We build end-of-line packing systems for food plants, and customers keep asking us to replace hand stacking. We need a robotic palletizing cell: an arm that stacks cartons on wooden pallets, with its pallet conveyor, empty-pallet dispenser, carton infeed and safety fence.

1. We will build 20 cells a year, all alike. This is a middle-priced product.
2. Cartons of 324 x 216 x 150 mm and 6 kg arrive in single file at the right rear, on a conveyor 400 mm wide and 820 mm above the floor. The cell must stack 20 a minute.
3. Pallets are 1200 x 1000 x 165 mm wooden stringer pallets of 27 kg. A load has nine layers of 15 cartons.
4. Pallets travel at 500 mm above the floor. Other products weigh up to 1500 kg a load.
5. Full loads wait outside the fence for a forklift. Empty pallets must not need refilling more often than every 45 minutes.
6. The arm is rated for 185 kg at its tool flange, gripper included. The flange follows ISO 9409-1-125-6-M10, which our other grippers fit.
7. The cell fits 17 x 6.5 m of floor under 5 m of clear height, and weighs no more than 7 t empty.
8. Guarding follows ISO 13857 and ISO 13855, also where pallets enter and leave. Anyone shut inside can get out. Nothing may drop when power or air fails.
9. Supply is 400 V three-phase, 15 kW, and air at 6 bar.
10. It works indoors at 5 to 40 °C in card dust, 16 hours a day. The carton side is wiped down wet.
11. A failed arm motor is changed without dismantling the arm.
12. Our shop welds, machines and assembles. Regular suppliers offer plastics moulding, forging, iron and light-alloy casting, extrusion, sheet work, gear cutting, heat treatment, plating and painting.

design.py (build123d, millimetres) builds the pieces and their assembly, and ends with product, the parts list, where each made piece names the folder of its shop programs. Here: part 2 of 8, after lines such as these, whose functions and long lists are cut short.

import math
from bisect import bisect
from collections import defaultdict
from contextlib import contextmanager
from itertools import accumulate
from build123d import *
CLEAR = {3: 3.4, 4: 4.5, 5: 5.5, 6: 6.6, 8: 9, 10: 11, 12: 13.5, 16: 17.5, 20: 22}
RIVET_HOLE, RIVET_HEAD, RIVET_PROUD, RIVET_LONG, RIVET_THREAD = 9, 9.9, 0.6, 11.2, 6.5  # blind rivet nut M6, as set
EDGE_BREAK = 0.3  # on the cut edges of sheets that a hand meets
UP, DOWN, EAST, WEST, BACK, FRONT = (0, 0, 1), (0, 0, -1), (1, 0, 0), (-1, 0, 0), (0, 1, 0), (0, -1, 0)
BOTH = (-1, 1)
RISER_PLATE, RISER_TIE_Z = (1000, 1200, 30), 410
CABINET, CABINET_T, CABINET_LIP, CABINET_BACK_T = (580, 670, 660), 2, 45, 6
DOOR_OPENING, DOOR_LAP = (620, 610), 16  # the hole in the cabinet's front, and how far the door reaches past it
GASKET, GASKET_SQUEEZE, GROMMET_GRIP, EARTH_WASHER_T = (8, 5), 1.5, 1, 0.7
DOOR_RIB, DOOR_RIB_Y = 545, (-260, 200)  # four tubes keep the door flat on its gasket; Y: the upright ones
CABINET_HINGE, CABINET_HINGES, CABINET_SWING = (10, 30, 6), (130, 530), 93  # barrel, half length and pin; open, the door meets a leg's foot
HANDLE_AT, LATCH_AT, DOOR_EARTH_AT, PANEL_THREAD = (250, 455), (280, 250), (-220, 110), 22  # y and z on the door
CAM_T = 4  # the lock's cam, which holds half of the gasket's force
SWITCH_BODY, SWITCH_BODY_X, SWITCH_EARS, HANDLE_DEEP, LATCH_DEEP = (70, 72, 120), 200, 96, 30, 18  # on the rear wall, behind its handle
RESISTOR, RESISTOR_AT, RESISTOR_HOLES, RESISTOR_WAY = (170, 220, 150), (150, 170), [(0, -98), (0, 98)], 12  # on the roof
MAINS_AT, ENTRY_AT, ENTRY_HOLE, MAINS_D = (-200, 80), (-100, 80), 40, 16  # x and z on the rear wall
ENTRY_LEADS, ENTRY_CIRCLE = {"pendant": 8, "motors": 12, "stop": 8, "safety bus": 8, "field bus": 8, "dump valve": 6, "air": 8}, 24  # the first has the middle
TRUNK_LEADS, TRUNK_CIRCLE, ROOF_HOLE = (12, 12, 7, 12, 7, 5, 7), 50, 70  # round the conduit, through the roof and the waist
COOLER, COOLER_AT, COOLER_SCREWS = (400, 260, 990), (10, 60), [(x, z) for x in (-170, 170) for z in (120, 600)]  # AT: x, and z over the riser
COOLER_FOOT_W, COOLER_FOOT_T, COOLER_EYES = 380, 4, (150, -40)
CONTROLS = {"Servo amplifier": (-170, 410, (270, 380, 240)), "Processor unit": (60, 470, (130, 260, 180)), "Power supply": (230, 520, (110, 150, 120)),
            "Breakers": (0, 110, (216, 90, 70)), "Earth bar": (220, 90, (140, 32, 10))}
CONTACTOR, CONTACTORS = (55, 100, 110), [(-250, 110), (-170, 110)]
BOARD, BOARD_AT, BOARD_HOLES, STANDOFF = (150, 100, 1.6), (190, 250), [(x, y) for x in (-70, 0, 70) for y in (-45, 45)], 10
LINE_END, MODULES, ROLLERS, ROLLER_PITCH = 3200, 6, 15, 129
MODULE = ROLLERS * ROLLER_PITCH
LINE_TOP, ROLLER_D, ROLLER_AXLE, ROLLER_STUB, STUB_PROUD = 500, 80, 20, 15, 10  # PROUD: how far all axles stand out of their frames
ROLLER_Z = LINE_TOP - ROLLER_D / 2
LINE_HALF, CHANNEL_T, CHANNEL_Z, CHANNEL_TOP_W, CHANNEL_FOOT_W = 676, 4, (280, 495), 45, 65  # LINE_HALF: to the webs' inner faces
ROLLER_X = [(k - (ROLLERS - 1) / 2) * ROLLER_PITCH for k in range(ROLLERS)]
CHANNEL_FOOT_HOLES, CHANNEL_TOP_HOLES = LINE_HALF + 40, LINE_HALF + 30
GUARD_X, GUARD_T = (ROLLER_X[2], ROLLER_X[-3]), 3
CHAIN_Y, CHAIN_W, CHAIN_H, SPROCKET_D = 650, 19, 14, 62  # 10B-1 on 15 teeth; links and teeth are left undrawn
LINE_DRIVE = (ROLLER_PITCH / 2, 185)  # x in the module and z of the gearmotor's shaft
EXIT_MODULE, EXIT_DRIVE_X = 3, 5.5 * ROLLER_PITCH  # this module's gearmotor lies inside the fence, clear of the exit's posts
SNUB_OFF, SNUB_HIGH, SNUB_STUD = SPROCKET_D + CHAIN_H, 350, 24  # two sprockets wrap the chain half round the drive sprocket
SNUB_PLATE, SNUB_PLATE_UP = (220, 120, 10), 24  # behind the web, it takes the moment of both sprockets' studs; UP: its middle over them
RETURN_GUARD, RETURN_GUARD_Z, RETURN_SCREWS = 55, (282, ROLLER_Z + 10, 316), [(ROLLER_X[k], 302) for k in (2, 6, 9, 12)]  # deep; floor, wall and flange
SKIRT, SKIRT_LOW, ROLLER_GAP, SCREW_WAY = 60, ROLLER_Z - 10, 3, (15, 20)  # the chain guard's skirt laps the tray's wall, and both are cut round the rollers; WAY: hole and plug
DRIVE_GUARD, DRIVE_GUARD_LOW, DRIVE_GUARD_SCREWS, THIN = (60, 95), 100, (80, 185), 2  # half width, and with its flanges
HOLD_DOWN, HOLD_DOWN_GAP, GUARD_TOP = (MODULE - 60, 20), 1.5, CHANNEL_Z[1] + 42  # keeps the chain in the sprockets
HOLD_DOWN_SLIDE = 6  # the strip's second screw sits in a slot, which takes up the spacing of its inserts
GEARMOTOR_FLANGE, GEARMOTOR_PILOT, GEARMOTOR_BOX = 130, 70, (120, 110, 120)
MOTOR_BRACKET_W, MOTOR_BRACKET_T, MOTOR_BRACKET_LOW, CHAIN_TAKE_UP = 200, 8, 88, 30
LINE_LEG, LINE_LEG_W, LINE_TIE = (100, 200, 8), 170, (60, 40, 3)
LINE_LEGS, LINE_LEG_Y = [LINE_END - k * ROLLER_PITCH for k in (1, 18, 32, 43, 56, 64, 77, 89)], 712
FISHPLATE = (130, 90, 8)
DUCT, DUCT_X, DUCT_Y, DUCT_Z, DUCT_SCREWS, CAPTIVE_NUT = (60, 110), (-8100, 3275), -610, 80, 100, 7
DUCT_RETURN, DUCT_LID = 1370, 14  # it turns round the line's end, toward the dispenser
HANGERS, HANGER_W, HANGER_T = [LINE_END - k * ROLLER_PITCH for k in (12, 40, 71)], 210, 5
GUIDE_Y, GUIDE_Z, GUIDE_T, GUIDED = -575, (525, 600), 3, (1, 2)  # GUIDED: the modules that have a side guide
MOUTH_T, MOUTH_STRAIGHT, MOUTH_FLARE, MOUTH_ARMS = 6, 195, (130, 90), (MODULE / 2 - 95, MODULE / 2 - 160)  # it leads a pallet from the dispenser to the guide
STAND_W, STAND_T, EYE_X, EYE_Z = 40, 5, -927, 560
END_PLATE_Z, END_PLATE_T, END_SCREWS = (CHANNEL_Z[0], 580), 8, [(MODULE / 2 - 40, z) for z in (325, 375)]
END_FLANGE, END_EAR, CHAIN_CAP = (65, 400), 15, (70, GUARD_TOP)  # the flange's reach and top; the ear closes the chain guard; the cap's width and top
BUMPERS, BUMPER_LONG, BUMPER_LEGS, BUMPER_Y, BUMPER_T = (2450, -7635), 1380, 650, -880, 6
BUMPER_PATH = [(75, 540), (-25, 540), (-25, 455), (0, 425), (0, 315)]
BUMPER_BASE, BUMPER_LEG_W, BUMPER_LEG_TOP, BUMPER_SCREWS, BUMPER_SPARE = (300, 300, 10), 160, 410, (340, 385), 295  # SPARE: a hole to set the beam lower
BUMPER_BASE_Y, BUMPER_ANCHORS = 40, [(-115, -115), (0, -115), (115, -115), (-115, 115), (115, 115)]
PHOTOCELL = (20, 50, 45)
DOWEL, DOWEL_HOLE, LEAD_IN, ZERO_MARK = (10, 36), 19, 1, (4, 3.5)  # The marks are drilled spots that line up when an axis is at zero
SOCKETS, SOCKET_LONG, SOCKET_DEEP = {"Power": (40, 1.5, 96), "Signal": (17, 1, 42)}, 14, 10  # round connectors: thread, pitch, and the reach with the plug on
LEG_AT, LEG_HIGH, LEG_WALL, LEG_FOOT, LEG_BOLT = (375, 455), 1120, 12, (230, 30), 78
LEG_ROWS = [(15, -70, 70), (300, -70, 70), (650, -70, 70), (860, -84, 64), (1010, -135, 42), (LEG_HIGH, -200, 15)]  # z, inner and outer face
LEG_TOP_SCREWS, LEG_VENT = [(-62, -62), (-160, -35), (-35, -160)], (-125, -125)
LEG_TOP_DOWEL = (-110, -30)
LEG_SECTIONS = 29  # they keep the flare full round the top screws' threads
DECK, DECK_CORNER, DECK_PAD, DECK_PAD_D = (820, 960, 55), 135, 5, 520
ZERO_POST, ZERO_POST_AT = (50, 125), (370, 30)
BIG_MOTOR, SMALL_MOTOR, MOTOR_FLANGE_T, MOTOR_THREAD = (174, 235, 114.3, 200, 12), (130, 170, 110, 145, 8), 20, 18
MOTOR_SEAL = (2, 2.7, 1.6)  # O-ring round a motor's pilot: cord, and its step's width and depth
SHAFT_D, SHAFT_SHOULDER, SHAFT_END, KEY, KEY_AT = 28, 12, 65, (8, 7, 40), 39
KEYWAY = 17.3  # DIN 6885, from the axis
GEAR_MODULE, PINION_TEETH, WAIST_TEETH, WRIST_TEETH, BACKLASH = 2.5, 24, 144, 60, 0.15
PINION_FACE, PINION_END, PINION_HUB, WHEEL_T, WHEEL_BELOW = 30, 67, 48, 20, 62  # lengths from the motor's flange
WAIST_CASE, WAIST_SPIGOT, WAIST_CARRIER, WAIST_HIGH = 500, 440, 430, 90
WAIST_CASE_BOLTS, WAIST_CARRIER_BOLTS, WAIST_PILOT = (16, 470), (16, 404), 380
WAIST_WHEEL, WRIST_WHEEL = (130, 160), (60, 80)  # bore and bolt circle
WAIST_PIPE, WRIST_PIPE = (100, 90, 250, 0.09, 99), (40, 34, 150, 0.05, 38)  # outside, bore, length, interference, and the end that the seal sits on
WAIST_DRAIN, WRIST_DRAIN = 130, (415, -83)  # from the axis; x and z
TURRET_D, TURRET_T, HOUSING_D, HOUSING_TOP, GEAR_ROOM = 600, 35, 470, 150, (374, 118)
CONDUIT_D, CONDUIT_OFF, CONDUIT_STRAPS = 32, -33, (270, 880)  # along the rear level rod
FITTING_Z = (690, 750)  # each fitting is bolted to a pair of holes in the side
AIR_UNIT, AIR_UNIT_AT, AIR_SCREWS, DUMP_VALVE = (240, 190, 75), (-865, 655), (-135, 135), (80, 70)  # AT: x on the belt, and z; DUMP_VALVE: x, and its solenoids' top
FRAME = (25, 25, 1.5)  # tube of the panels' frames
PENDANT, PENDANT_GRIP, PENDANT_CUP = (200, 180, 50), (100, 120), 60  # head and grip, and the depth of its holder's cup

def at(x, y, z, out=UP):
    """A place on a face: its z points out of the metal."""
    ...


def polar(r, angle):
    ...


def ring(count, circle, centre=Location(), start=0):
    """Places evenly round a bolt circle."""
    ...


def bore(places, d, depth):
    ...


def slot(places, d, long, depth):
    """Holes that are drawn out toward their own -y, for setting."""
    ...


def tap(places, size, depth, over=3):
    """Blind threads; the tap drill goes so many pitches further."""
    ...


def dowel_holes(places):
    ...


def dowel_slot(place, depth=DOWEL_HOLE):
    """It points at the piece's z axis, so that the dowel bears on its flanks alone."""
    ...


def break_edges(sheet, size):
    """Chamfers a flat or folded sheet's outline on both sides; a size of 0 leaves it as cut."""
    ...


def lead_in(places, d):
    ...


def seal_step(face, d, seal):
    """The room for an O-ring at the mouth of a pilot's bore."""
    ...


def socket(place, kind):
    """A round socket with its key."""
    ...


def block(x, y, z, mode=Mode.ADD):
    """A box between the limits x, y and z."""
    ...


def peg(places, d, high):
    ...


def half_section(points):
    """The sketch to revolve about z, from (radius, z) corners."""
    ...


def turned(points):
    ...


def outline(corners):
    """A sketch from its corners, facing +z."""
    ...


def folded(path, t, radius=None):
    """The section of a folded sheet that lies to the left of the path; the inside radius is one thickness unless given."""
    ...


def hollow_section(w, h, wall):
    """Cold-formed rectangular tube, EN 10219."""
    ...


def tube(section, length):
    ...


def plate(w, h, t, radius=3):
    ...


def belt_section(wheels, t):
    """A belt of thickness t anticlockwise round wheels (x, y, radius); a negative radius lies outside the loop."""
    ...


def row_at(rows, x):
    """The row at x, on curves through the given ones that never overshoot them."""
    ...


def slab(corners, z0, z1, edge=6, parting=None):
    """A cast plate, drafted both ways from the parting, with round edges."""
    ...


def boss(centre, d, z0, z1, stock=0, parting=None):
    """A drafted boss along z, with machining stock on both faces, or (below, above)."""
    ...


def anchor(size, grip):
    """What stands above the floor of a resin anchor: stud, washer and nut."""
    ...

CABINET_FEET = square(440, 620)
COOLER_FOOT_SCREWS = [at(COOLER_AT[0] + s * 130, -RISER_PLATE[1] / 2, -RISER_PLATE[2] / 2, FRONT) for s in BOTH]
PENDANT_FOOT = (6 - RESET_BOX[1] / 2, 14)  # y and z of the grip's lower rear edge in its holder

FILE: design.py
def make_teach_pendant():
    (y, z), (wide, high, deep), (grip, long) = PENDANT_FOOT, PENDANT, PENDANT_GRIP
    with BuildPart() as pendant:
        with BuildSketch(Plane.XY.offset(z)):
            with Locations((0, y + long)):
                RectangleRounded(grip, 2 * long, 8)
            with Locations((0, y + long + high / 2)):
                RectangleRounded(wide, high, 20)
        extrude(amount=deep)
        block((20 - wide / 2, wide / 2 - 60), (y + long + 60, y + long + high - 20), (z + deep - 2, z + deep), Mode.SUBTRACT)  # screen
        peg([at(wide / 2 - 30, y + long + high - 35, z + deep)], 32, 20)  # stop button
        block((grip / 2, grip / 2 + 8), (y + long - 45, y + long - 5), (z + 12, z + deep - 12))  # enabling switch
    return pendant.part


def make_air_unit():
    """Shut-off valve, filter regulator and dump valve in a row, on their wall plate."""
    wide, high, deep = AIR_UNIT
    (x, top), level = DUMP_VALVE, FITTING_Z[0] - AIR_UNIT_AT[1]
    with BuildPart() as group:
        with Locations((0, level)):
            add(plate(AIR_SCREWS[1] - AIR_SCREWS[0] + 24, 40, 4))
        block((-wide / 2, wide / 2), (-30, 30), (4, deep))
        peg([at(0, 0, deep / 2 + 2, FRONT)], 54, high - 75)
        peg([at(a, 0, deep / 2 + 2, BACK) for a in (-x, 0)], 40, 75)
        peg([at(0, 0, deep)], 42, 14)
        for s in BOTH:  # a solenoid for each channel
            block((x + s * 2, x + s * 32), (30, top), (20, deep - 15))
        peg([at(x, 0, deep / 2 + 2, FRONT)], 32, 100)  # silencer
        bore([at(a, level, 4) for a in AIR_SCREWS], CLEAR[6], 4)
    return group.part


# ---- Controller; z = 0 is the riser's top
SWITCH_SEAT = at(SWITCH_BODY_X, CABINET[1] / 2 - CABINET_T, HANDLE_AT[1], FRONT)
SWITCH_BOLTS = [SWITCH_SEAT * at(0, s * SWITCH_EARS / 2, -CABINET_T, DOWN) for s in BOTH]
RESISTOR_SEAT = at(*RESISTOR_AT, CABINET[2])
ENTRY_WAYS = dict(zip(ENTRY_LEADS, [Pos(), *ring(len(ENTRY_LEADS) - 1, ENTRY_CIRCLE)]))
MAINS_SEAT, ENTRY_SEAT = (at(x, CABINET[1] / 2, z, BACK) for x, z in (MAINS_AT, ENTRY_AT))


def make_cabinet_shell():
    (long, wide, high), t = CABINET, CABINET_T
    with BuildPart() as shell:
        y = wide / 2
        extrude(Plane.YZ * folded([(y - CABINET_LIP, 0), (y, 0), (y, high), (-y, high), (-y, 0), (CABINET_LIP - y, 0)], t), amount=long / 2, both=True)
        bore([p * Pos(0, 0, t) for p in CABINET_FEET], CLEAR[8], t)
        bore(SWITCH_BOLTS, CLEAR[6], t)
        bore([RESISTOR_SEAT * Pos(*hole) for hole in RESISTOR_HOLES], CLEAR[5], t)
        bore([RESISTOR_SEAT], RESISTOR_WAY, t)
        bore([at(COOLER_AT[0] + x, -y, z, FRONT) for x, z in COOLER_SCREWS], CLEAR[8], t)
        bore([at(COOLER_AT[0], -y, z, FRONT) for z in (230, 490)], 200, t)  # air from and to the cooler
        bore([at(0, 0, high)], ROOF_HOLE, t)
        bore([MAINS_SEAT, ENTRY_SEAT], ENTRY_HOLE + 0.2, t)
    return shell.part


def make_cabinet_floor():
    """It is welded in between the shell's lips, under the back wall and the front."""
    x, y = CABINET[0] / 2, CABINET[1] / 2 - CABINET_LIP
    with BuildPart() as floor:
        block((-x, x), (-y, y), (0, CABINET_T))
    return floor.part


def cabinet_inside():
    y, t = CABINET[1] / 2 - CABINET_T, CABINET_T
    return outline([(-y, t, t), (y, t, t), (y, CABINET[2] - t, t), (-y, CABINET[2] - t, t)])


def make_cabinet_front():
    """The frame that the door's gasket seals on."""
    with BuildPart() as front:
        extrude(Plane.YZ.offset(CABINET[0] / 2) * cabinet_inside(), amount=CABINET_T, dir=WEST)
        with BuildSketch(Plane.YZ.offset(CABINET[0] / 2)):
            with Locations((0, CABINET[2] / 2)):
                RectangleRounded(*DOOR_OPENING, 4)
        extrude(amount=-CABINET_T, mode=Mode.SUBTRACT)
    return front.part


def grommet(hole, ways):
    """It is slit to each way, so that leads go in with their plugs on; ways: (place, diameter)."""
    with BuildPart() as piece:
        r = hole / 2 + GROMMET_GRIP
        revolve(half_section([(0, -CABINET_T - 3), (r + 2, -CABINET_T - 3), (r + 2, -CABINET_T), (r, -CABINET_T), (r, 0), (r + 4, 0), (r + 4, 3), (0, 3)]), Axis.Z)
        for place, d in ways:
            bore([place * Pos(0, 0, 3)], d, CABINET_T + 6)
    return piece.part


def make_large_grommet():
    return grommet(ROOF_HOLE, [(Pos(), CONDUIT_D), *zip(ring(len(TRUNK_LEADS), TRUNK_CIRCLE), TRUNK_LEADS)])


def make_small_grommet():
    return grommet(ENTRY_HOLE + 0.2, zip(ENTRY_WAYS.values(), ENTRY_LEADS.values()))


def make_mains_gland():
    with BuildPart() as gland:
        revolve(half_section([(0, -12), (ENTRY_HOLE / 2, -12), (ENTRY_HOLE / 2, 0), (22, 0), (22, 34), (14, 42), (0, 42)]), Axis.Z)
        with BuildSketch(Plane.XY, Plane.XY.offset(16)):
            RegularPolygon(23, 6, major_radius=False)
        extrude(amount=8)
        bore([at(0, 0, 42)], MAINS_D, 54)
    return gland.part


def make_gland_nut():
    with BuildPart() as piece:
        with BuildSketch():
            RegularPolygon(25, 6, major_radius=False)
            Circle(ENTRY_HOLE / 2, mode=Mode.SUBTRACT)
        extrude(amount=7)
    return piece.part


BACK_WALL = at(CABINET_BACK_T - CABINET[0] / 2, 0, 0, EAST)


def ears(size):
    return [Pos(0, s * (size[1] / 2 + 10)) for s in BOTH]


def make_cabinet_back():
    """The wall that the controls are screwed to; its inner face is z = 0."""
    with BuildPart() as wall:
        extrude(cabinet_inside(), amount=CABINET_BACK_T, dir=DOWN)
        bore([Pos(a, b) * ear for a, b, size in [*CONTROLS.values(), *((*c, CONTACTOR) for c in CONTACTORS)] for ear in ears(size)], 5, CABINET_BACK_T)
        bore([Pos(*BOARD_AT) * Pos(*hole) for hole in BOARD_HOLES], 3, CABINET_BACK_T)
    return wall.part


DOOR_INSIDE = CABINET[0] / 2 + GASKET[1] - GASKET_SQUEEZE
HANDLE_SEAT, LATCH_SEAT = (at(DOOR_INSIDE + CABINET_T, y, z, EAST) for y, z in (HANDLE_AT, LATCH_AT))
DOOR_EARTH = at(DOOR_INSIDE + CABINET_T, *DOOR_EARTH_AT, EAST)  # masked from the paint, with a toothed washer under its nut
CABINET_HINGE_AT = (DOOR_INSIDE + CABINET_T, -DOOR_OPENING[0] / 2 - DOOR_LAP - CABINET_HINGE[0] / 2 - 0.5)


def make_cabinet_door():
    with BuildPart() as door:
        with BuildSketch(Plane.YZ.offset(DOOR_INSIDE)):
            with Locations((0, CABINET[2] / 2)):
                RectangleRounded(*(side + 2 * DOOR_LAP for side in DOOR_OPENING), 6)
        extrude(amount=CABINET_T)
        bore([DOOR_EARTH], CLEAR[6], CABINET_T)
        bore([HANDLE_SEAT, LATCH_SEAT], PANEL_THREAD + 0.5, CABINET_T)
    return door.part


def make_door_rib():
    return tube(FRAME, DOOR_RIB)


def make_door_gasket():
    """It is stuck in the door, and lies on the cabinet's front with its whole width."""
    outside = [side + DOOR_LAP + GASKET[0] for side in DOOR_OPENING]
    with BuildPart() as gasket:
        with BuildSketch(Plane.YZ.offset(DOOR_INSIDE)):
            with Locations((0, CABINET[2] / 2)):
                Rectangle(*outside)
                Rectangle(*(side - 2 * GASKET[0] for side in outside), mode=Mode.SUBTRACT)
        extrude(amount=-GASKET[1])
    return gasket.part


def make_cabinet_hinge_knuckle():
    d, half, pin = CABINET_HINGE
    with BuildPart() as lower:
        peg([at(0, 0, -half)], d, half)
        block((CABINET[0] / 2 - CABINET_HINGE_AT[0], 0), (-3.5, 3.5), (-half, 0))
        bore([at(0, 0, 0)], pin - 0.06, half)
    return lower.part


def make_cabinet_hinge_pin():
    """It is driven down through the door's socket into the knuckle."""
    d, half, pin = CABINET_HINGE
    r, neck, tip = pin / 2, half + 0.2, 2 - half
    with BuildPart() as piece:
        revolve(half_section([(0, tip), (r - 0.5, tip), (r, tip + 2), (r, neck), (d / 2 - 0.5, neck), (d / 2 - 0.5, neck + 2), (0, neck + 3)]), Axis.Z)
    return piece.part


def make_cabinet_hinge_socket():
    d, half, pin = CABINET_HINGE
    with BuildPart() as upper:
        peg([at(0, 0, 0)], d, half)
        block((0, 3), (0, d + 5), (0, half))
        bore([at(0, 0, half)], pin + 0.15, half)
    return upper.part


def make_cabinet_latch():
    with BuildPart() as housing:
        r = PANEL_THREAD / 2
        revolve(half_section([(6.05, -LATCH_DEEP), (r, -LATCH_DEEP), (r, 0), (14, 0), (14, 3), (12, 5), (8.5, 5), (8.5, -4), (6.05, -4)]), Axis.Z)
    return housing.part


def make_latch_cam():
    """The spindle with its square for the key, and the cranked cam that lies behind the cabinet's front."""
    root, grip, tip = -LATCH_DEEP - 0.2, CABINET[0] / 2 - CABINET_T - LATCH_SEAT.position.X, DOOR_OPENING[0] / 2 - LATCH_AT[0] + 12
    with BuildPart() as cam:
        extrude(Plane.XZ * folded([(tip, grip), (tip - 20, grip), (tip - 20, root), (-9, root)], CAM_T, 1), amount=9, both=True)
        low = grip - GASKET_SQUEEZE - 0.7  # ramps on three sides draw the door on to its gasket
        extrude(Plane.XZ * outline([(tip, grip), (tip - 6, grip), (tip, low)]), amount=9, both=True, mode=Mode.SUBTRACT)
        for s in BOTH:
            extrude(Plane.YZ.offset(tip) * outline([(9 * s, grip), (3 * s, grip), (9 * s, low)]), amount=15, dir=WEST, mode=Mode.SUBTRACT)
        peg([at(0, 0, root)], 12, -4 - root)
        block((-4, 4), (-4, 4), (-4, 4))
    return cam.part


def make_earth_washer():
    """The teeth are left undrawn."""
    with BuildPart() as washer:
        revolve(half_section([(3.2, 0), (5.5, 0), (5.5, EARTH_WASHER_T), (3.2, EARTH_WASHER_T)]), Axis.Z)
    return washer.part


def make_main_switch():
    """z = 0 lies on the wall. Its shaft enters the handle as the door shuts, and holds the door shut unless the switch is off."""
    wide, high, deep = SWITCH_BODY
    with BuildPart() as switch:
        block((-wide / 2, wide / 2), (-high / 2, high / 2), (0, deep))
        block((-wide / 2, wide / 2), (-SWITCH_EARS / 2 - 12, SWITCH_EARS / 2 + 12), (0, 4))
        bore([at(0, s * SWITCH_EARS / 2, 4) for s in BOTH], CLEAR[6], 4)
        peg([at(0, 0, SWITCH_SEAT.position.Y - HANDLE_AT[0], EAST)], 8, HANDLE_SEAT.position.X - HANDLE_DEEP + 12 - SWITCH_BODY_X)
    return switch.part


def make_switch_handle():
    """The coupling in its socket is left undrawn."""
    with BuildPart() as handle:
        block((-33, 33), (-33, 33), (0, 8))
        block((-6, 6), (-28, 28), (8, 30))
        peg([at(0, 0, 0, DOWN)], PANEL_THREAD, HANDLE_DEEP)
        bore([at(0, 0, -HANDLE_DEEP, DOWN)], 12, 18)
    return handle.part


def make_brake_resistor():
    long, wide, high = RESISTOR
    with BuildPart() as box:
        add(terminal_box(RESISTOR, RESISTOR_HOLES, 5))
        for z in range(30, high - 30, 15):  # louvres
            for s in BOTH:
                block((s * (long / 2 - 4), s * long / 2), (25 - wide / 2, wide / 2 - 25), (z, z + 6), Mode.SUBTRACT)
    return box.part


def make_switch_nut():
    with BuildPart() as ring_:
        revolve(half_section([(PANEL_THREAD / 2, 0), (15, 0), (15, 8), (PANEL_THREAD / 2, 8)]), Axis.Z)
    return ring_.part


def control_unit(size, fins=0):
    """A unit on the back wall, with two ears for its screws."""
    with BuildPart() as box:
        block((-size[0] / 2, size[0] / 2), (-size[1] / 2, size[1] / 2), (0, size[2]))
        block((-15, 15), (-size[1] / 2 - 20, size[1] / 2 + 20), (0, 4))
        bore([ear * Pos(0, 0, 4) for ear in ears(size)], CLEAR[5], 4)
        block((-size[0] / 2 + 8, size[0] / 2 - 8), (-size[1] / 2 + 6, -size[1] / 2 + 26), (size[2], size[2] + 12))  # plugs
        for k in range(fins):
            x = (k + 0.5) * size[0] / fins - size[0] / 2
            block((x - 4, x + 4), (-size[1] / 2, size[1] / 2), (12, 70), Mode.SUBTRACT)
    return box.part


def make_servo_amplifier():
    return control_unit(CONTROLS["Servo amplifier"][2], 12)


def make_processor_unit():
    return control_unit(CONTROLS["Processor unit"][2])


def make_power_supply():
    return control_unit(CONTROLS["Power supply"][2])


def make_breakers():
    return control_unit(CONTROLS["Breakers"][2])


def make_earth_bar():
    return control_unit(CONTROLS["Earth bar"][2])


def make_contactor():
    return control_unit(CONTACTOR)


def make_board_standoff():
    with BuildPart() as post:
        with BuildSketch():
            RegularPolygon(2.75, 6, major_radius=False)
        extrude(amount=STANDOFF)
        peg([at(0, 0, 0, DOWN)], 3, 5)
        bore([at(0, 0, STANDOFF)], 3, 7)
    return post.part


def make_stop_board():
    with BuildPart() as board:
        block((-BOARD[0] / 2, BOARD[0] / 2), (-BOARD[1] / 2, BOARD[1] / 2), (0, BOARD[2]))
        bore([at(*hole, BOARD[2]) for hole in BOARD_HOLES], 3.2, BOARD[2])
    return board.part


COOLER_HOLES = [at(x, 0, z - COOLER_AT[1], BACK) for x, z in COOLER_SCREWS]


def make_cooling_unit():
    """Its back is y = 0 and its bottom z = 0."""
    wide, deep, high = COOLER
    with BuildPart() as cooler:
        extrude(outline([(-wide / 2, 0), (-wide / 2, 14 - deep, 16), (0, -deep - 4, 900), (wide / 2, 14 - deep, 16), (wide / 2, 0)]), amount=high, dir=UP)
        for z0, count, top, bottom in ((600, 13, 150, 85), (70, 12, 100, 135)):  # louvres of the two grilles
            for k in range(count):
                half = bottom + (top - bottom) * k / (count - 1)
                for s in BOTH:
                    block((s * 5, s * half), (-deep - 10, 32 - deep), (z0 + 25 * k, z0 + 25 * k + 14), Mode.SUBTRACT)
        block((-wide / 2, wide / 2), (-deep - 10, 16 - deep), (410, 540), Mode.SUBTRACT)  # display band
        extrude(Plane.XZ.offset(deep - 16) * outline([(-100, 575, 14), (100, 575, 14), (174, 935, 14), (-174, 935, 14)]), amount=30, dir=FRONT, mode=Mode.SUBTRACT)  # the upper grille's surround
        for s in BOTH:  # lifting eyes
            peg([at(s * COOLER_EYES[0], COOLER_EYES[1], high)], 20, 8)
            with Locations(at(s * COOLER_EYES[0], COOLER_EYES[1], high + 19, BACK)):
                Torus(14, 4)
        tap(COOLER_HOLES, 8, 16)
    return cooler.part


def make_cooler_foot():
    y, t = -RISER_PLATE[1] / 2 - COOLER_FOOT_T, COOLER_FOOT_T
    with BuildPart() as foot:
        extrude(Plane.YZ * folded([(y + 120, COOLER_AT[1]), (y, COOLER_AT[1]), (y, -55)], t), amount=COOLER_FOOT_W / 2, both=True)
        bore([Pos(-COOLER_AT[0], -t) * p for p in COOLER_FOOT_SCREWS], CLEAR[8], t)
    return foot.part


# ---- Pallet line
def snubs(drive):
    return [(drive + s * SNUB_OFF, SNUB_HIGH) for s in BOTH]


def line_channel(drive, edge):
    """Its web's inner face is y = 0; the flanges point to +y."""
    with BuildPart() as channel:
        path = [(CHANNEL_TOP_W, CHANNEL_Z[1]), (0, CHANNEL_Z[1]), (0, CHANNEL_Z[0]), (CHANNEL_FOOT_W, CHANNEL_Z[0])]
        extrude(Plane.YZ * folded(path, CHANNEL_T), amount=MODULE / 2 - 0.5, both=True)
        bore([at(x, 0, ROLLER_Z, FRONT) for x in ROLLER_X], ROLLER_STUB + 0.3, CHANNEL_T)
        bore([at(x, CHANNEL_FOOT_HOLES - LINE_HALF, CHANNEL_Z[0], DOWN) for x in ROLLER_X], CLEAR[8], CHANNEL_T)
        bore([at(x, CHANNEL_TOP_HOLES - LINE_HALF, CHANNEL_Z[1]) for x in (*GUARD_X, EYE_X, -EYE_X, *MOUTH_ARMS)], CLEAR[8], CHANNEL_T)
        bore([at(s * x, 0, z, FRONT) for x, z in END_SCREWS for s in BOTH], CLEAR[8], CHANNEL_T)
        bore([at(x, 0, z, FRONT) for x, z in snubs(drive)], CLEAR[12], CHANNEL_T)
        bore([at(x, 0, z, FRONT) for x, z in RETURN_SCREWS], CLEAR[6], CHANNEL_T)
        break_edges(channel, edge)
    return channel.part


def make_line_channel(edge=EDGE_BREAK):
    return line_channel(LINE_DRIVE[0], edge)


def make_exit_channel(edge=EDGE_BREAK):
    return line_channel(EXIT_DRIVE_X, edge)


def roller(d, half, axle, more=()):
    """A roller's tube with its bearing ends, along z."""
    with BuildPart() as piece:
        revolve(half_section([(axle / 2 + 0.05, -half), (d / 2 - 2, -half), (d / 2, 2 - half), *(more or [(d / 2, half - 2), (d / 2 - 2, half)]), (axle / 2 + 0.05, half)]), Axis.Z)
    return piece.part


def roller_axle(half, axle, stub, stub_long):
    """It has a collar against each bearing, and stubs that lie in the side frames."""
    with BuildPart() as piece:
        side = [(axle / 2, half - 3.9), (axle / 2 + 3, half - 3.9), (axle / 2 + 3, half - 0.2), (stub / 2, half - 0.2), (stub / 2, half + stub_long), (0, half + stub_long)]
        revolve(half_section([*side, *((r, -z) for r, z in side[::-1])]), Axis.Z)
    return piece.part


def make_end_roller():
    neck, start, end = SPROCKET_D / 2 - 9, CHAIN_Y - CHAIN_W / 2, CHAIN_Y + CHAIN_W / 2
    return roller(ROLLER_D, LINE_HALF - 4, ROLLER_AXLE, [(ROLLER_D / 2, start - 10), (neck, start - 8), (neck, start), (SPROCKET_D / 2, start), (SPROCKET_D / 2, end), (neck, end), (neck, LINE_HALF - 4)])


def make_end_roller_axle():
    return roller_axle(LINE_HALF, ROLLER_AXLE, ROLLER_STUB, CHANNEL_T + STUB_PROUD)


def whole_roller(shell, axle):
    """The rollers between the two at a bed's ends turn as these do; each is drawn as one with its axle."""
    with BuildPart() as piece:
        add([shell, axle])
        Cylinder(axle.bounding_box().max.X - 1, shell.bounding_box().size.Z + 1)
    return piece.part


def make_pallet_roller():
    return whole_roller(make_end_roller(), make_end_roller_axle())


def line_chain(drive):
    with BuildPart() as chain:
        r, (first, second) = SPROCKET_D / 2, snubs(drive)
        wheels = [(ROLLER_X[-1], ROLLER_Z, r), (ROLLER_X[0], ROLLER_Z, r), (*first, -r - CHAIN_H), (drive, LINE_DRIVE[1], r), (*second, -r - CHAIN_H)]
        extrude(Plane.XZ * belt_section(wheels, CHAIN_H), amount=CHAIN_W / 2, both=True)
    return chain.part


def make_line_chain():
    return line_chain(LINE_DRIVE[0])


def make_exit_chain():
    return line_chain(EXIT_DRIVE_X)


SNUB_THREAD = [at(0, 0, 0)]


def make_snub_sprocket():
    """z = 0 lies on the web. It turns on its bearing, and is drawn as one with its stud."""
    near, r = CHAIN_Y + CHAIN_W / 2 - LINE_HALF, SPROCKET_D / 2
    with BuildPart() as idler:
        revolve(half_section([(0, 0), (SNUB_STUD / 2, 0), (SNUB_STUD / 2, near), (r, near), (r, near - CHAIN_W), (0, near - CHAIN_W)]), Axis.Z)
        tap(SNUB_THREAD, 12, 24)
    return idler.part


def make_snub_plate():
    """Its origin lies between the two studs."""
    with BuildPart() as piece:
        with Locations((0, SNUB_PLATE_UP)):
            add(plate(*SNUB_PLATE, 10))
        bore([at(s * SNUB_OFF, 0, SNUB_PLATE[2]) for s in BOTH], CLEAR[12], SNUB_PLATE[2])
    return piece.part

RETURN_SEATS = [at(x, -RIVET_PROUD, z, BACK) for x, z in RETURN_SCREWS]
SCREW_WAYS = [at(s * x, -RETURN_GUARD, z, FRONT) for x, z in END_SCREWS for s in BOTH]  # to the fishplates' screws


def return_guard(drive):
    """A tray round the chain's lower run and the snub sprockets; y = 0 is the web's inner face."""
    floor, wall, flange = RETURN_GUARD_Z
    with BuildPart() as guard:
        extrude(Plane.YZ * folded([(-RETURN_GUARD, wall), (-RETURN_GUARD, floor), (-RIVET_PROUD, floor), (-RIVET_PROUD, flange)], THIN), amount=MODULE / 2 - 0.5, both=True)
        block((drive - DRIVE_GUARD[0] + 8, drive + DRIVE_GUARD[0] - 8), (10 - RETURN_GUARD, 0), (floor, flange), Mode.SUBTRACT)
        for s in BOTH:  # clear of the end plate
            block((s * (END_SCREWS[0][0] - 35), s * MODULE / 2), (-16, 0), (floor, flange), Mode.SUBTRACT)
        bore(RETURN_SEATS, RIVET_HOLE, THIN)
        bore(SCREW_WAYS, SCREW_WAY[0], THIN)
        slot([at(x, -RETURN_GUARD, ROLLER_Z, FRONT) * Rot(0, 0, 180) for x in ROLLER_X], ROLLER_D + 2 * ROLLER_GAP, ROLLER_D, THIN)
    return guard.part


def make_return_guard():
    return return_guard(LINE_DRIVE[0])


def make_exit_return_guard():
    return return_guard(EXIT_DRIVE_X)


def snap_cover(hole, rim, wall):
    r = hole / 2
    with BuildPart() as cover:
        revolve(half_section([(0, 0), (r - 2, 0), (r - 2, -wall - 3), (r - 0.5, -wall - 3), (r + 0.6, -wall), (r, -wall), (r, 0), (rim / 2, 0), (rim / 2, 2), (rim / 2 - 4, 4), (0, 4)]), Axis.Z)
    return cover.part


def make_hole_plug():
    return snap_cover(*SCREW_WAY, THIN)


DRIVE_GUARD_HOLES = [at(s * DRIVE_GUARD_SCREWS[0], -THIN, DRIVE_GUARD_SCREWS[1], FRONT) for s in BOTH]


def make_drive_guard():
    """It covers the drive sprocket, under the tray."""
    (half, flange), low, top = DRIVE_GUARD, DRIVE_GUARD_LOW, RETURN_GUARD_Z[0] - 2
    with BuildPart() as guard:
        path = [(-flange, -THIN), (-half, -THIN), (-half, -RETURN_GUARD), (half, -RETURN_GUARD), (half, -THIN), (flange, -THIN)]
        extrude(Pos(0, 0, low + 3 * THIN) * folded(path, THIN), amount=top - low - 3 * THIN, dir=UP)
        extrude(Plane.YZ * folded([(-RETURN_GUARD, top), (-RETURN_GUARD, low), (-1, low)], THIN), amount=half - 3 * THIN, both=True)
        bore(DRIVE_GUARD_HOLES, CLEAR[6], THIN)
    return guard.part


GEARMOTOR_HOLES = ring(4, GEARMOTOR_FLANGE, at(0, 0, 0, DOWN), 45)


def make_gearmotor():
    """A worm gearmotor; its flange is z = 0, its shaft points to -z, and the motor lies along -x."""
    with BuildPart() as motor:
        block((-GEARMOTOR_BOX[0] / 2, GEARMOTOR_BOX[0] / 2), (-GEARMOTOR_BOX[2] / 2, GEARMOTOR_BOX[2] / 2), (0, GEARMOTOR_BOX[1]))
        fillet(motor.edges().filter_by(Axis.Z), 16)
        peg([at(0, 0, 0, DOWN)], GEARMOTOR_PILOT, 3)
        with Locations(at(-GEARMOTOR_BOX[0] / 2, 0, 72, WEST)):
            add(turned([(0, -5), (35, -5), (35, 15), (65, 15), (65, 235), (55, 250), (0, 250)]))
        block((-230, -140), (-40, 40), (120, 165))  # terminal box
        bore([at(0, 0, -3, DOWN)], 25.1, 90)
        tap(GEARMOTOR_HOLES, 8, 18)
    return motor.part


def make_gearmotor_sprocket():
    """The output shaft, with the keyed sprocket that it is ordered with."""
    far = CHAIN_Y - LINE_HALF - MOTOR_BRACKET_T - CHAIN_W / 2
    with BuildPart() as shaft:
        revolve(half_section([(0, 85), (12.5, 85), (12.5, -3.2), (22, -3.2), (22, far + CHAIN_W), (SPROCKET_D / 2, far + CHAIN_W), (SPROCKET_D / 2, far), (0, far)]), Axis.Z)
    return shaft.part


def make_motor_bracket():
    with BuildPart() as bracket:
        extrude(Plane.YZ * folded([(CHANNEL_FOOT_W, CHANNEL_Z[0]), (0, CHANNEL_Z[0]), (0, MOTOR_BRACKET_LOW)], MOTOR_BRACKET_T, 12), amount=MOTOR_BRACKET_W / 2, both=True)
        face = at(0, 0, LINE_DRIVE[1], FRONT)
        slot([face], GEARMOTOR_PILOT + 0.5, CHAIN_TAKE_UP, MOTOR_BRACKET_T)
        slot(ring(4, GEARMOTOR_FLANGE, face, 45), CLEAR[8], CHAIN_TAKE_UP, MOTOR_BRACKET_T)
        bore([at(s * ROLLER_PITCH / 2, CHANNEL_FOOT_HOLES - LINE_HALF, CHANNEL_Z[0]) for s in BOTH], 8, MOTOR_BRACKET_T)
        bore([p * Pos(0, 0, -THIN) for p in DRIVE_GUARD_HOLES], 6, MOTOR_BRACKET_T)
    return bracket.part


HOLD_DOWN_HOLES = [at(x, CHAIN_Y - LINE_HALF, GUARD_TOP - GUARD_T) for x in GUARD_X]


def make_hold_down():
    with BuildPart() as strip:
        y, low = CHAIN_Y - LINE_HALF, ROLLER_Z + SPROCKET_D / 2 + CHAIN_H + HOLD_DOWN_GAP
        block((-HOLD_DOWN[0] / 2, HOLD_DOWN[0] / 2), (y - HOLD_DOWN[1] / 2, y + HOLD_DOWN[1] / 2), (low, GUARD_TOP - GUARD_T))
        tap(HOLD_DOWN_HOLES, 6, 15)
    return strip.part


def make_chain_guard(edge=EDGE_BREAK):
    with BuildPart() as guard:
        path = [(-SKIRT, SKIRT_LOW), (-SKIRT, GUARD_TOP), (12, GUARD_TOP), (12, CHANNEL_Z[1] + GUARD_T), (CHANNEL_TOP_W + 5, CHANNEL_Z[1] + GUARD_T)]
        extrude(Plane.YZ * folded(path[::-1], GUARD_T), amount=MODULE / 2 - 0.5, both=True)
        bore([at(x, CHANNEL_TOP_HOLES - LINE_HALF, CHANNEL_Z[1] + GUARD_T) for x in GUARD_X], CLEAR[8], GUARD_T)
        fixed, sliding = (p * Pos(0, 0, GUARD_T) for p in HOLD_DOWN_HOLES)
        bore([fixed], CLEAR[6], GUARD_T)
        slot([sliding * Rot(0, 0, 90) * Pos(0, HOLD_DOWN_SLIDE / 2)], CLEAR[6], HOLD_DOWN_SLIDE, GUARD_T)
        slot([at(x, -SKIRT, ROLLER_Z, FRONT) for x in ROLLER_X], ROLLER_D + 2 * ROLLER_GAP, ROLLER_D, GUARD_T)
        break_edges(guard, edge)
    return guard.part


def make_line_leg():
    """A length of tube on edge; its top is z = 0."""
    with BuildPart() as leg:
        extrude(Plane.YZ * Pos(0, -LINE_LEG[1] / 2) * hollow_section(*LINE_LEG), amount=LINE_LEG_W / 2, both=True)
        bore([at(s * ROLLER_PITCH / 2, CHANNEL_FOOT_HOLES - LINE_LEG_Y, 0) for s in BOTH], 8, LINE_LEG[2])
        bore([at(0, 0, -LINE_LEG[1], DOWN)], CLEAR[16], LINE_LEG[2])
    return leg.part


def make_line_tie():
    return tube(LINE_TIE, 2 * LINE_LEG_Y - LINE_LEG[0])


FISHPLATE_Z = (END_SCREWS[0][1] + END_SCREWS[1][1]) / 2
FISHPLATE_HOLES = [at(s * (MODULE / 2 - x), z - FISHPLATE_Z, 0, DOWN) for x, z in END_SCREWS for s in BOTH]


def make_fishplate():
    with BuildPart() as piece:
        add(plate(*FISHPLATE, 6))
        bore(FISHPLATE_HOLES, 8, FISHPLATE[2])
    return piece.part


def end_wall_side(t, radius, top, side):
    """Corners of a wall across the line's end, up one side: past the bend of its flange, and out to its ear."""
    y, ear, (_, high) = side * (LINE_HALF - 2 * t - radius), side * (LINE_HALF + END_EAR), END_FLANGE
    return [(y, END_PLATE_Z[0]), (y, high + t), (ear, high + t, 3), (ear, top, 6)]


def make_end_plate(edge=EDGE_BREAK):
    """It closes the last module and its chain guard, and stops the pallet; x from the module's middle."""
    t, x, inward, (low, top) = END_PLATE_T, -MODULE / 2 - 10, END_FLANGE[0] - MODULE / 2, END_PLATE_Z
    with BuildPart() as piece:
        extrude(Pos(0, 0, low) * folded([(inward, LINE_HALF), (x, LINE_HALF), (x, -LINE_HALF), (inward, -LINE_HALF)], t, 12), amount=END_FLANGE[1] - low, dir=UP)
        extrude(Plane.YZ.offset(x) * outline(end_wall_side(t, 12, top, 1) + end_wall_side(t, 12, top, -1)[::-1]), amount=t, dir=EAST)
        bore([at(-a, s * LINE_HALF, z, (0, s, 0)) for a, z in END_SCREWS for s in BOTH], 8, t)
        break_edges(piece, edge)
    return piece.part


def make_chain_cap():
    """It closes the guards at the dispenser's end."""
    t, x, near, low = CHANNEL_T, MODULE / 2 + CHANNEL_T + 1, LINE_HALF - CHAIN_CAP[0], END_PLATE_Z[0]
    with BuildPart() as cap:
        extrude(Pos(0, 0, low) * folded([(x, near), (x, LINE_HALF), (MODULE / 2 - END_FLANGE[0], LINE_HALF)], t), amount=END_FLANGE[1] - low, dir=UP)
        extrude(Plane.YZ.offset(x) * outline([*end_wall_side(t, t, CHAIN_CAP[1], 1), (near, CHAIN_CAP[1], 6), (near, low)]), amount=t, dir=WEST)
        bore([at(a, LINE_HALF, z, BACK) for a, z in END_SCREWS], 8, t)
    return cap.part


def make_pallet_guide(edge=EDGE_BREAK):
    with BuildPart() as guide:
        path = [(GUIDE_Y - 25, GUIDE_Z[0]), (GUIDE_Y, GUIDE_Z[0]), (GUIDE_Y, GUIDE_Z[1]), (GUIDE_Y - 25, GUIDE_Z[1])]
        extrude(Plane.YZ * folded(path, GUIDE_T), amount=MODULE / 2 - 0.5, both=True)
        break_edges(guide, edge)
    return guide.part


def make_guide_mouth(edge=EDGE_BREAK):
    """Its face stands a little proud of the guide that follows."""
    x, y = MOUTH_STRAIGHT - MODULE / 2, GUIDE_Y - GUIDE_T
    with BuildPart() as mouth:
        path = [(0.5 - MODULE / 2, y), (x, y), (x + MOUTH_FLARE[0], y - MOUTH_FLARE[1])]
        extrude(Pos(0, 0, GUIDE_Z[0]) * folded(path, MOUTH_T, 8), amount=GUIDE_Z[1] - GUIDE_Z[0], dir=UP)
        break_edges(mouth, edge)
    return mouth.part


def stand(*more):
    """A strip that is screwed to the front channel's top flange."""
    with BuildPart() as strip:
        extrude(Plane.YZ * folded([(-CHANNEL_TOP_HOLES - 15, CHANNEL_Z[1]), (-LINE_HALF - 2, CHANNEL_Z[1]), *more], STAND_T), amount=STAND_W / 2, both=True)
        bore([at(0, -CHANNEL_TOP_HOLES, CHANNEL_Z[1] + STAND_T)], CLEAR[8], STAND_T)
    return strip.part


def make_guide_arm():
    return stand((-LINE_HALF - 2, EYE_Z), (GUIDE_Y - GUIDE_T, EYE_Z))


EYE_FACE = at(0, -LINE_HALF - 2, EYE_Z + 40, BACK) * Rot(0, 0, 180)  # the lens looks over the guide, at the stringer above its notches


def make_photocell_stand():
    with BuildPart() as strip:
        add(stand((-LINE_HALF - 2, EYE_Z + 55)))
        bore([EYE_FACE], 5, STAND_T)
    return strip.part


def make_photocell():
    with BuildPart() as cell:
        block((-PHOTOCELL[0] / 2, PHOTOCELL[0] / 2), (-10, PHOTOCELL[1]), (0, 6))
        block((-PHOTOCELL[0] / 2, PHOTOCELL[0] / 2), (8, PHOTOCELL[1]), (0, PHOTOCELL[2]))
        bore([at(0, 0, 6)], CLEAR[5], 6)
        bore([at(0, 30, PHOTOCELL[2])], 14, 2)
    return cell.part


def make_duct_hanger(edge=EDGE_BREAK):
    t, half, y = HANGER_T, HANGER_W / 2, -LINE_HALF - CHANNEL_FOOT_W
    with BuildPart() as hanger:
        extrude(Plane.YZ * folded([(DUCT_Y, 25), (DUCT_Y, CHANNEL_Z[0]), (y, CHANNEL_Z[0])], t, 6), amount=half - 20, both=True)
        extrude(Pos(0, 0, 25) * folded([(half, y + 20), (half, DUCT_Y), (-half, DUCT_Y), (-half, y + 20)], t, 6), amount=CHANNEL_Z[0] - 45, dir=UP)
        bore([at(s * ROLLER_PITCH / 2, -CHANNEL_FOOT_HOLES, CHANNEL_Z[0]) for s in BOTH], CLEAR[8], t)
        bore([at(s * DUCT_SCREWS / 2, DUCT_Y, DUCT_Z, BACK) for s in BOTH], CLEAR[6], t)
        break_edges(hanger, edge)
    return hanger.part


def trunking(x0, x1, wide, high, holes, turn=0):
    """Steel cable trunking with its lid on and a captive nut at each hole; it lies from y = 0 to its width, about z = 0, and may turn to +y at its end."""
    def plan(inset):
        return folded([(x0, inset), *([(x1 - inset, inset), (x1 - inset, turn)] if turn else [(x1, inset)])], wide - 2 * inset, wide + inset)
    with BuildPart() as duct:
        extrude(plan(0), amount=high / 2, both=True)
        for inset, mode in ((0, Mode.SUBTRACT), (0.5, Mode.ADD)):  # the lid's seam
            extrude(Pos(0, 0, high / 2 - DUCT_LID) * plan(inset), amount=2, dir=UP, mode=mode)
        extrude(plan(1), amount=high / 2 - 1, both=True, mode=Mode.SUBTRACT)
        peg([p * Pos(0, 0, -CAPTIVE_NUT) for p in holes], 13, CAPTIVE_NUT)
        bore(holes, 6, CAPTIVE_NUT)
    return duct.part


LINE_DUCT_HOLES = [at(x + s * DUCT_SCREWS / 2, 0, 0, FRONT) for x in HANGERS for s in BOTH]


def make_line_duct():
    with BuildPart() as duct:
        add(trunking(*DUCT_X, *DUCT, LINE_DUCT_HOLES, DUCT_RETURN))
        peg([at(DUCT_X[1] - DUCT[0] / 2, DUCT_RETURN - DUCT[0], -DUCT_Z)], 40, DUCT_Z - DUCT[1] / 2)  # foot
    return duct.part


BUMPER_HOLES = [at(0, 0, z, FRONT) for z in BUMPER_SCREWS]


def make_bumper_beam(edge=EDGE_BREAK):
    with BuildPart() as beam:
        extrude(Plane.YZ * folded(BUMPER_PATH, BUMPER_T, 8), amount=BUMPER_LONG / 2, both=True)
        bore([Pos(s * BUMPER_LEGS / 2, 0) * p for s in BOTH for p in BUMPER_HOLES], CLEAR[12], BUMPER_T)
        break_edges(beam, edge)
    return beam.part


def make_bumper_leg(edge=EDGE_BREAK):
    t, half, foot = BUMPER_T, BUMPER_LEG_W / 2, BUMPER_BASE[2]
    with BuildPart() as leg:
        extrude(Pos(0, 0, foot) * folded([(-half, 145), (-half, t), (half, t), (half, 145)], t, 8), amount=BUMPER_LEG_TOP - foot, dir=UP)  # no deeper than wide
        extrude(Plane.YZ * outline([(145, foot + 20), (180, foot + 20), (180, BUMPER_LEG_TOP), (65, BUMPER_LEG_TOP), (65, 290)]), amount=half, both=True, mode=Mode.SUBTRACT)
        bore([Pos(0, t) * p for p in (*BUMPER_HOLES, at(0, 0, BUMPER_SPARE, FRONT))], CLEAR[12], t)
        break_edges(leg, edge)
    return leg.part


def make_bumper_base():
    with BuildPart() as base:
        add(plate(*BUMPER_BASE, 10))
        bore([at(x, y, BUMPER_BASE[2]) for x, y in BUMPER_ANCHORS], CLEAR[12], BUMPER_BASE[2])
    return base.part


def make_anchor_m12():
    return anchor(12, BUMPER_BASE[2])


# ---- Pedestal
def leg_loft(wall=0, span=(LEG_ROWS[0][0], LEG_HIGH)):
    rows = [row_at(LEG_ROWS, span[0] + (span[1] - span[0]) * k / (LEG_SECTIONS - 1)) for k in range(LEG_SECTIONS)]
    corners = lambda a, b: [(x, y, 36 - wall) for x, y in ((a, a), (b, a), (b, b), (a, b))]
    return Solid.make_loft([(Pos(0, 0, z) * outline(corners(a + wall, b - wall))).outer_wire() for z, a, b in rows])


def pedestal_leg_skin(stock=0):
    with BuildPart() as leg:
        add(leg_loft())
        with BuildSketch(Plane.XY.offset(-stock)):
            RectangleRounded(LEG_FOOT[0], LEG_FOOT[0], 50)
        extrude(amount=LEG_FOOT[1] + stock)
        if stock:
            extrude(leg.faces().sort_by(Axis.Z)[-1], amount=stock, dir=UP)
    return leg.part


def pedestal_leg_room():
    with BuildPart() as room:
        add(leg_loft(LEG_WALL, (LEG_FOOT[1] + 5, LEG_HIGH - 45)))
        fillet([*room.faces().sort_by(Axis.Z)[0].edges(), *room.faces().sort_by(Axis.Z)[-1].edges()], 8)
        peg([at(0, 0, -30)], 80, 80)
        peg([at(*LEG_VENT, LEG_HIGH - 55)], 50, 85)
    return room.part


LEG_BOLTS = [at(s * LEG_BOLT, -s * LEG_BOLT, LEG_FOOT[1]) for s in BOTH]
LEG_DOWELS = [Pos(s * LEG_BOLT, s * LEG_BOLT) for s in BOTH]
LEG_SLOT = LEG_DOWELS[1] * at(0, 0, 0, DOWN)
LEG_PLACES = [Pos(i * LEG_AT[0], j * LEG_AT[1]) * Rot(0, 0, turn) for i, j, turn in ((1, 1, 0), (-1, 1, 90), (-1, -1, 180), (1, -1, 270))]


def make_pedestal_leg():
    with BuildPart() as leg:
        add(pedestal_leg_skin())
        add(pedestal_leg_room(), mode=Mode.SUBTRACT)
        bore(LEG_BOLTS, CLEAR[20], LEG_FOOT[1])
        tap([at(x, y, LEG_HIGH) for x, y in LEG_TOP_SCREWS], 16, 28)
        dowel_holes([LEG_DOWELS[0] * at(0, 0, 0, DOWN), at(*LEG_TOP_DOWEL, LEG_HIGH)])
        dowel_slot(LEG_SLOT)
    return leg.part


def pedestal_top_skin(stock=0):
    x, y, c = DECK[0] / 2, DECK[1] / 2, DECK_CORNER
    with BuildPart() as top:
        add(slab([(i * a, j * b, 40) for i, j in ((1, 1), (-1, 1), (-1, -1), (1, -1)) for a, b in ((x, y - c), (x - c, y))[::i * j]], 0, DECK[2], 10, parting=0))
        if stock:
            add([leg * slab([(x, y, 30) for x, y in ((-203, -203), (18, -203), (18, 18), (-203, 18))], -stock, 0, 0, parting=0) & top.part.moved(Pos(0, 0, -stock)) for leg in LEG_PLACES])
            add(boss((0, 0), DECK_PAD_D - 10, -stock, 5, parting=5))
        add(boss((0, 0), DECK_PAD_D, DECK[2] - 5, DECK[2] + DECK_PAD + stock, parting=0))
    return top.part


DECK_SCREWS = [leg * Pos(x, y, DECK[2]) for leg in LEG_PLACES for x, y in LEG_TOP_SCREWS]
DECK_DOWELS = [leg * Pos(*LEG_TOP_DOWEL) for leg in LEG_PLACES[::2]]
DECK_LEG_SLOT = DECK_DOWELS[1] * at(0, 0, 0, DOWN)


def dowel_between(bolts, face):
    """The place for a dowel, between the first two screws of a ring."""
    return face * Pos(*polar(bolts[1] / 2, 180 / bolts[0]))


DECK_SLOT = dowel_between(WAIST_CASE_BOLTS, Pos(0, 0, DECK[2] + DECK_PAD))


def make_pedestal_top():
    with BuildPart() as top:
        add(pedestal_top_skin())
        bore([at(0, 0, DECK[2] + DECK_PAD)], WAIST_SPIGOT, DECK[2] + DECK_PAD)
        bore(ring(*WAIST_CASE_BOLTS, at(0, 0, 0, DOWN)), CLEAR[12], DECK[2] + DECK_PAD)
        lead_in([at(0, 0, DECK[2] + DECK_PAD)], WAIST_SPIGOT)
        bore(DECK_SCREWS, CLEAR[16], DECK[2])
        dowel_holes([DECK_DOWELS[0] * at(0, 0, 0, DOWN)])
        dowel_slot(DECK_LEG_SLOT)
        dowel_slot(DECK_SLOT)
        tap([at(*ZERO_POST_AT, DECK[2])], 16, 28)
    return top.part


def make_zeroing_post():
    d, high = ZERO_POST
    with BuildPart() as post:
        revolve(half_section([(CLEAR[16] / 2, 0), (d / 2 - 1, 0), (d / 2, 1), (d / 2, high - 3), (d / 2 - 3, high), (13, high), (13, high - 20), (CLEAR[16] / 2, high - 20)]), Axis.Z)
    return post.part


# ---- Servo motors; the flange's face is z = 0 and the shaft points to -z
def motor_holes(motor, z=0):
    return ring(4, motor[3], at(0, 0, z), 45)


def power_socket(motor):
    """For the windings and the brake. It is angled, and looks toward the flange."""
    kind = "Power" if motor is BIG_MOTOR else "Signal"
    return at(0, -(motor[0] + SOCKETS[kind][0]) / 2 - 8, motor[1] - 58, DOWN), kind


def encoder_socket(motor):
    side = 1 if motor is BIG_MOTOR else -1
    return at(0, side * (0.27 * motor[0] - 2), motor[1] + 27, (0, side, 0)), "Signal"


def motor_stator(motor):
    side, long, pilot, _, screw = motor
    with BuildPart() as stator:
        with BuildSketch():
            RectangleRounded(side, side, 12)
        extrude(amount=MOTOR_FLANGE_T)
        with BuildSketch() as body:
            Rectangle(side - 2, side - 2)
            chamfer(body.vertices(), 0.29 * side)
        extrude(amount=long)
        peg([at(0, 0, 0, DOWN)], pilot - 0.04, 5)
        foot, kind = power_socket(motor)
        r, (_, y, z) = SOCKETS[kind][0] / 2 + 3, foot.position
        block((-r, r), (y - r, 1 - side / 2), (z, z + 2 * r))
        socket(foot, kind)
        bore([at(0, 0, long)], 0.6 * side, long - 28)
        bore([at(0, 0, 28)], 35.1, 33)
        bore(motor_holes(motor, MOTOR_FLANGE_T), CLEAR[screw], MOTOR_FLANGE_T)
    return stator.part


SHAFT_THREAD = [at(0, 0, -SHAFT_END, DOWN)]


def motor_rotor(motor):
    side, long = motor[:2]
    with BuildPart() as rotor:
        revolve(half_section([(0, -SHAFT_END), (SHAFT_D / 2 - 1.01, -SHAFT_END), (SHAFT_D / 2 - 0.01, 1 - SHAFT_END), (SHAFT_D / 2 - 0.01, -SHAFT_SHOULDER), (17.5, -SHAFT_SHOULDER), (17.5, 30),
                              (0.3 * side - 0.6, 30), (0.3 * side - 0.6, long - 50), (15, long - 50), (15, long + 8), (0, long + 8)]), Axis.Z)
        with BuildSketch(Plane.YZ.offset(SHAFT_D / 2 - 4)):
            with Locations((0, -KEY_AT)):
                SlotOverall(KEY[2], KEY[0], rotation=90)
        extrude(amount=5, mode=Mode.SUBTRACT)
        tap(SHAFT_THREAD, 8, 22)
    return rotor.part


def motor_brake(motor):
    with BuildPart() as brake:
        revolve(half_section([(15.1, motor[1] - 45), (0.3 * motor[0], motor[1] - 45), (0.3 * motor[0], motor[1]), (15.1, motor[1])]), Axis.Z)
    return brake.part


def motor_encoder(motor):
    side, long = motor[:2]
    with BuildPart() as cap:
        with BuildSketch(Plane.XY.offset(long)) as rim:
            Rectangle(side - 6, side - 6)
            chamfer(rim.vertices(), 0.29 * side)
        extrude(amount=14)
        peg([at(0, 0, long)], 0.54 * side, 42)
        fillet(cap.edges().group_by(Axis.Z)[-1], 6)
        bore([at(0, 0, long, DOWN)], 30.2, 10)
        socket(*encoder_socket(motor))
    return cap.part


def make_arm_motor_stator():
    return motor_stator(BIG_MOTOR)


def make_arm_motor_rotor():
    return motor_rotor(BIG_MOTOR)


def make_arm_motor_brake():
    return motor_brake(BIG_MOTOR)


def make_arm_motor_encoder():
    return motor_encoder(BIG_MOTOR)


def make_wrist_motor_stator():
    return motor_stator(SMALL_MOTOR)


def make_wrist_motor_rotor():
    return motor_rotor(SMALL_MOTOR)


def make_wrist_motor_brake():
    return motor_brake(SMALL_MOTOR)


def make_wrist_motor_encoder():
    return motor_encoder(SMALL_MOTOR)


def motor_seat(face, motor, deep, over=3):
    """Pilot, step for the O-ring, and blind threads, which keep the grease in."""
    bore([face], motor[2], deep)
    seal_step(face, motor[2], MOTOR_SEAL)
    tap(ring(4, motor[3], face, 45), motor[4], MOTOR_THREAD, over)


def o_ring(inside, cord):
    with BuildPart() as seal:
        Torus((inside + cord) / 2, cord / 2)
    return seal.part


def make_arm_motor_o_ring():
    return o_ring(round(BIG_MOTOR[2]), MOTOR_SEAL[0])


def make_wrist_motor_o_ring():
    return o_ring(SMALL_MOTOR[2], MOTOR_SEAL[0])


def make_shaft_key():
    with BuildPart() as key:
        with BuildSketch(Plane.YZ.offset(SHAFT_D / 2 - 4)):
            with Locations((0, -KEY_AT)):
                SlotOverall(KEY[2], KEY[0], rotation=90)
        extrude(amount=KEY[1])
    return key.part


# ---- Spur pairs
def gear_outline(teeth):
    """Involute teeth, 20 degrees, with a tooth's middle on +x."""
    pitch = GEAR_MODULE * teeth / 2
    base, tip, root = pitch * math.cos(math.radians(20)), pitch + GEAR_MODULE, pitch - 1.25 * GEAR_MODULE
    involute = lambda r: math.sqrt(max(r * r / base / base - 1, 0)) - math.acos(min(base / r, 1))
    half = lambda r: math.degrees((math.pi * GEAR_MODULE / 2 - BACKLASH) / 2 / pitch + involute(pitch) - involute(r))
    start, edges = max(base, root), []
    for k in range(teeth):
        point = lambda r, side, a=360 * k / teeth: Vector(*polar(r, a + side * half(r)))
        for side in BOTH:
            edges.append(Edge.make_three_point_arc(*(point(r, side) for r in (start, (start + tip) / 2, tip))))
            if start > root:
                edges.append(Edge.make_line(point(root, side), point(start, side)))
        edges.append(Edge.make_three_point_arc(point(tip, -1), point(tip, 0), point(tip, 1)))
        edges.append(Edge.make_line(point(root, 1), point(root, -1, 360 * (k + 1) / teeth)))
    return Face(Wire(edges))


def keyed_bore(z0, z1):
    bore([at(0, 0, z1)], SHAFT_D, z1 - z0)
    block((0, KEYWAY), (-KEY[0] / 2, KEY[0] / 2), (z0, z1), Mode.SUBTRACT)


def make_pinion():
    with BuildPart() as pinion:
        extrude(Pos(0, 0, -PINION_END) * gear_outline(PINION_TEETH), amount=PINION_FACE, dir=UP)
        peg([at(0, 0, -PINION_END)], PINION_HUB, PINION_END - SHAFT_SHOULDER)
        keyed_bore(-PINION_END, -SHAFT_SHOULDER)
    return pinion.part


def make_pinion_washer():
    with BuildPart() as washer:
        revolve(half_section([(CLEAR[8] / 2, 0), (20, 0), (20, 3.5), (19.5, 4), (CLEAR[8] / 2, 4)]), Axis.Z)
    return washer.part


def centre_gear(teeth, hub):
    with BuildPart() as wheel:
        extrude(gear_outline(teeth), amount=WHEEL_T, dir=UP)
        bore([at(0, 0, WHEEL_T)], hub[0], WHEEL_T)
        bore(ring(6, hub[1], at(0, 0, WHEEL_T)), CLEAR[6], WHEEL_T)
    return wheel.part


def make_waist_gear():
    return centre_gear(WAIST_TEETH, WAIST_WHEEL)


def make_wrist_gear():
    return centre_gear(WRIST_TEETH, WRIST_WHEEL)


def input_sleeve(pipe, hub, low, seat):
    """A hollow reducer's input, with the flange that the centre gear is screwed to."""
    inner, pilot, rim = pipe[0] / 2 + 2, hub[0] / 2 - 0.02, hub[1] / 2 + 8
    with BuildPart() as sleeve:
        revolve(half_section([(inner, low), (inner + 14, low), (inner + 14, low + 8), (inner + 8, low + 8), (inner + 8, seat - 18), (rim, seat - 18), (rim, seat), (pilot, seat), (pilot, seat + 8), (inner, seat + 8)]), Axis.Z)
        bore(ring(6, hub[1], at(0, 0, seat)), 6, 18)
    return sleeve.part


def cable_pipe(outside, inside, long, grip, land):
    """Pressed into the housing's roof up to its collar, which is z = 0."""
    with BuildPart() as pipe:
        r = outside / 2
        revolve(half_section([(inside / 2, -long), (land / 2 - 0.7, -long), (land / 2, 2 - long), (land / 2, -34), (r + grip / 2, -30), (r + grip / 2, 0), (r + 5, 0), (r + 5, 5), (r + 4, 6), (inside / 2 + 2, 6), (inside / 2, 4)]), Axis.Z)
    return pipe.part


def make_waist_pipe():
    return cable_pipe(*WAIST_PIPE)


def make_wrist_pipe():
    return cable_pipe(*WRIST_PIPE)


# ---- Waist reducer; z = 0 is the carrier's face under the turret
WAIST_CASE_HOLES = ring(*WAIST_CASE_BOLTS, at(0, 0, -WAIST_HIGH, DOWN))
WAIST_GEAR_Z = HOUSING_TOP - WHEEL_BELOW
WAIST_DRAIN_PORT = at(-WAIST_DRAIN, 0, -100, DOWN)


def make_waist_reducer_case():
    with BuildPart() as case:
        r = WAIST_CARRIER / 2 + 0.1
        revolve(half_section([(r, -WAIST_HIGH - 8), (WAIST_SPIGOT / 2 - LEAD_IN, -WAIST_HIGH - 8), (WAIST_SPIGOT / 2 - 0.03, LEAD_IN - WAIST_HIGH - 8), (WAIST_SPIGOT / 2 - 0.03, -WAIST_HIGH), (WAIST_CASE / 2, -WAIST_HIGH), (WAIST_CASE / 2, -6), (WAIST_CASE / 2 - 3, -3), (r, -3)]), Axis.Z)
        tap(WAIST_CASE_HOLES, 12, 26)
        dowel_holes([dowel_between(WAIST_CASE_BOLTS, Pos(0, 0, -WAIST_HIGH)) * at(0, 0, 0, DOWN)])
    return case.part
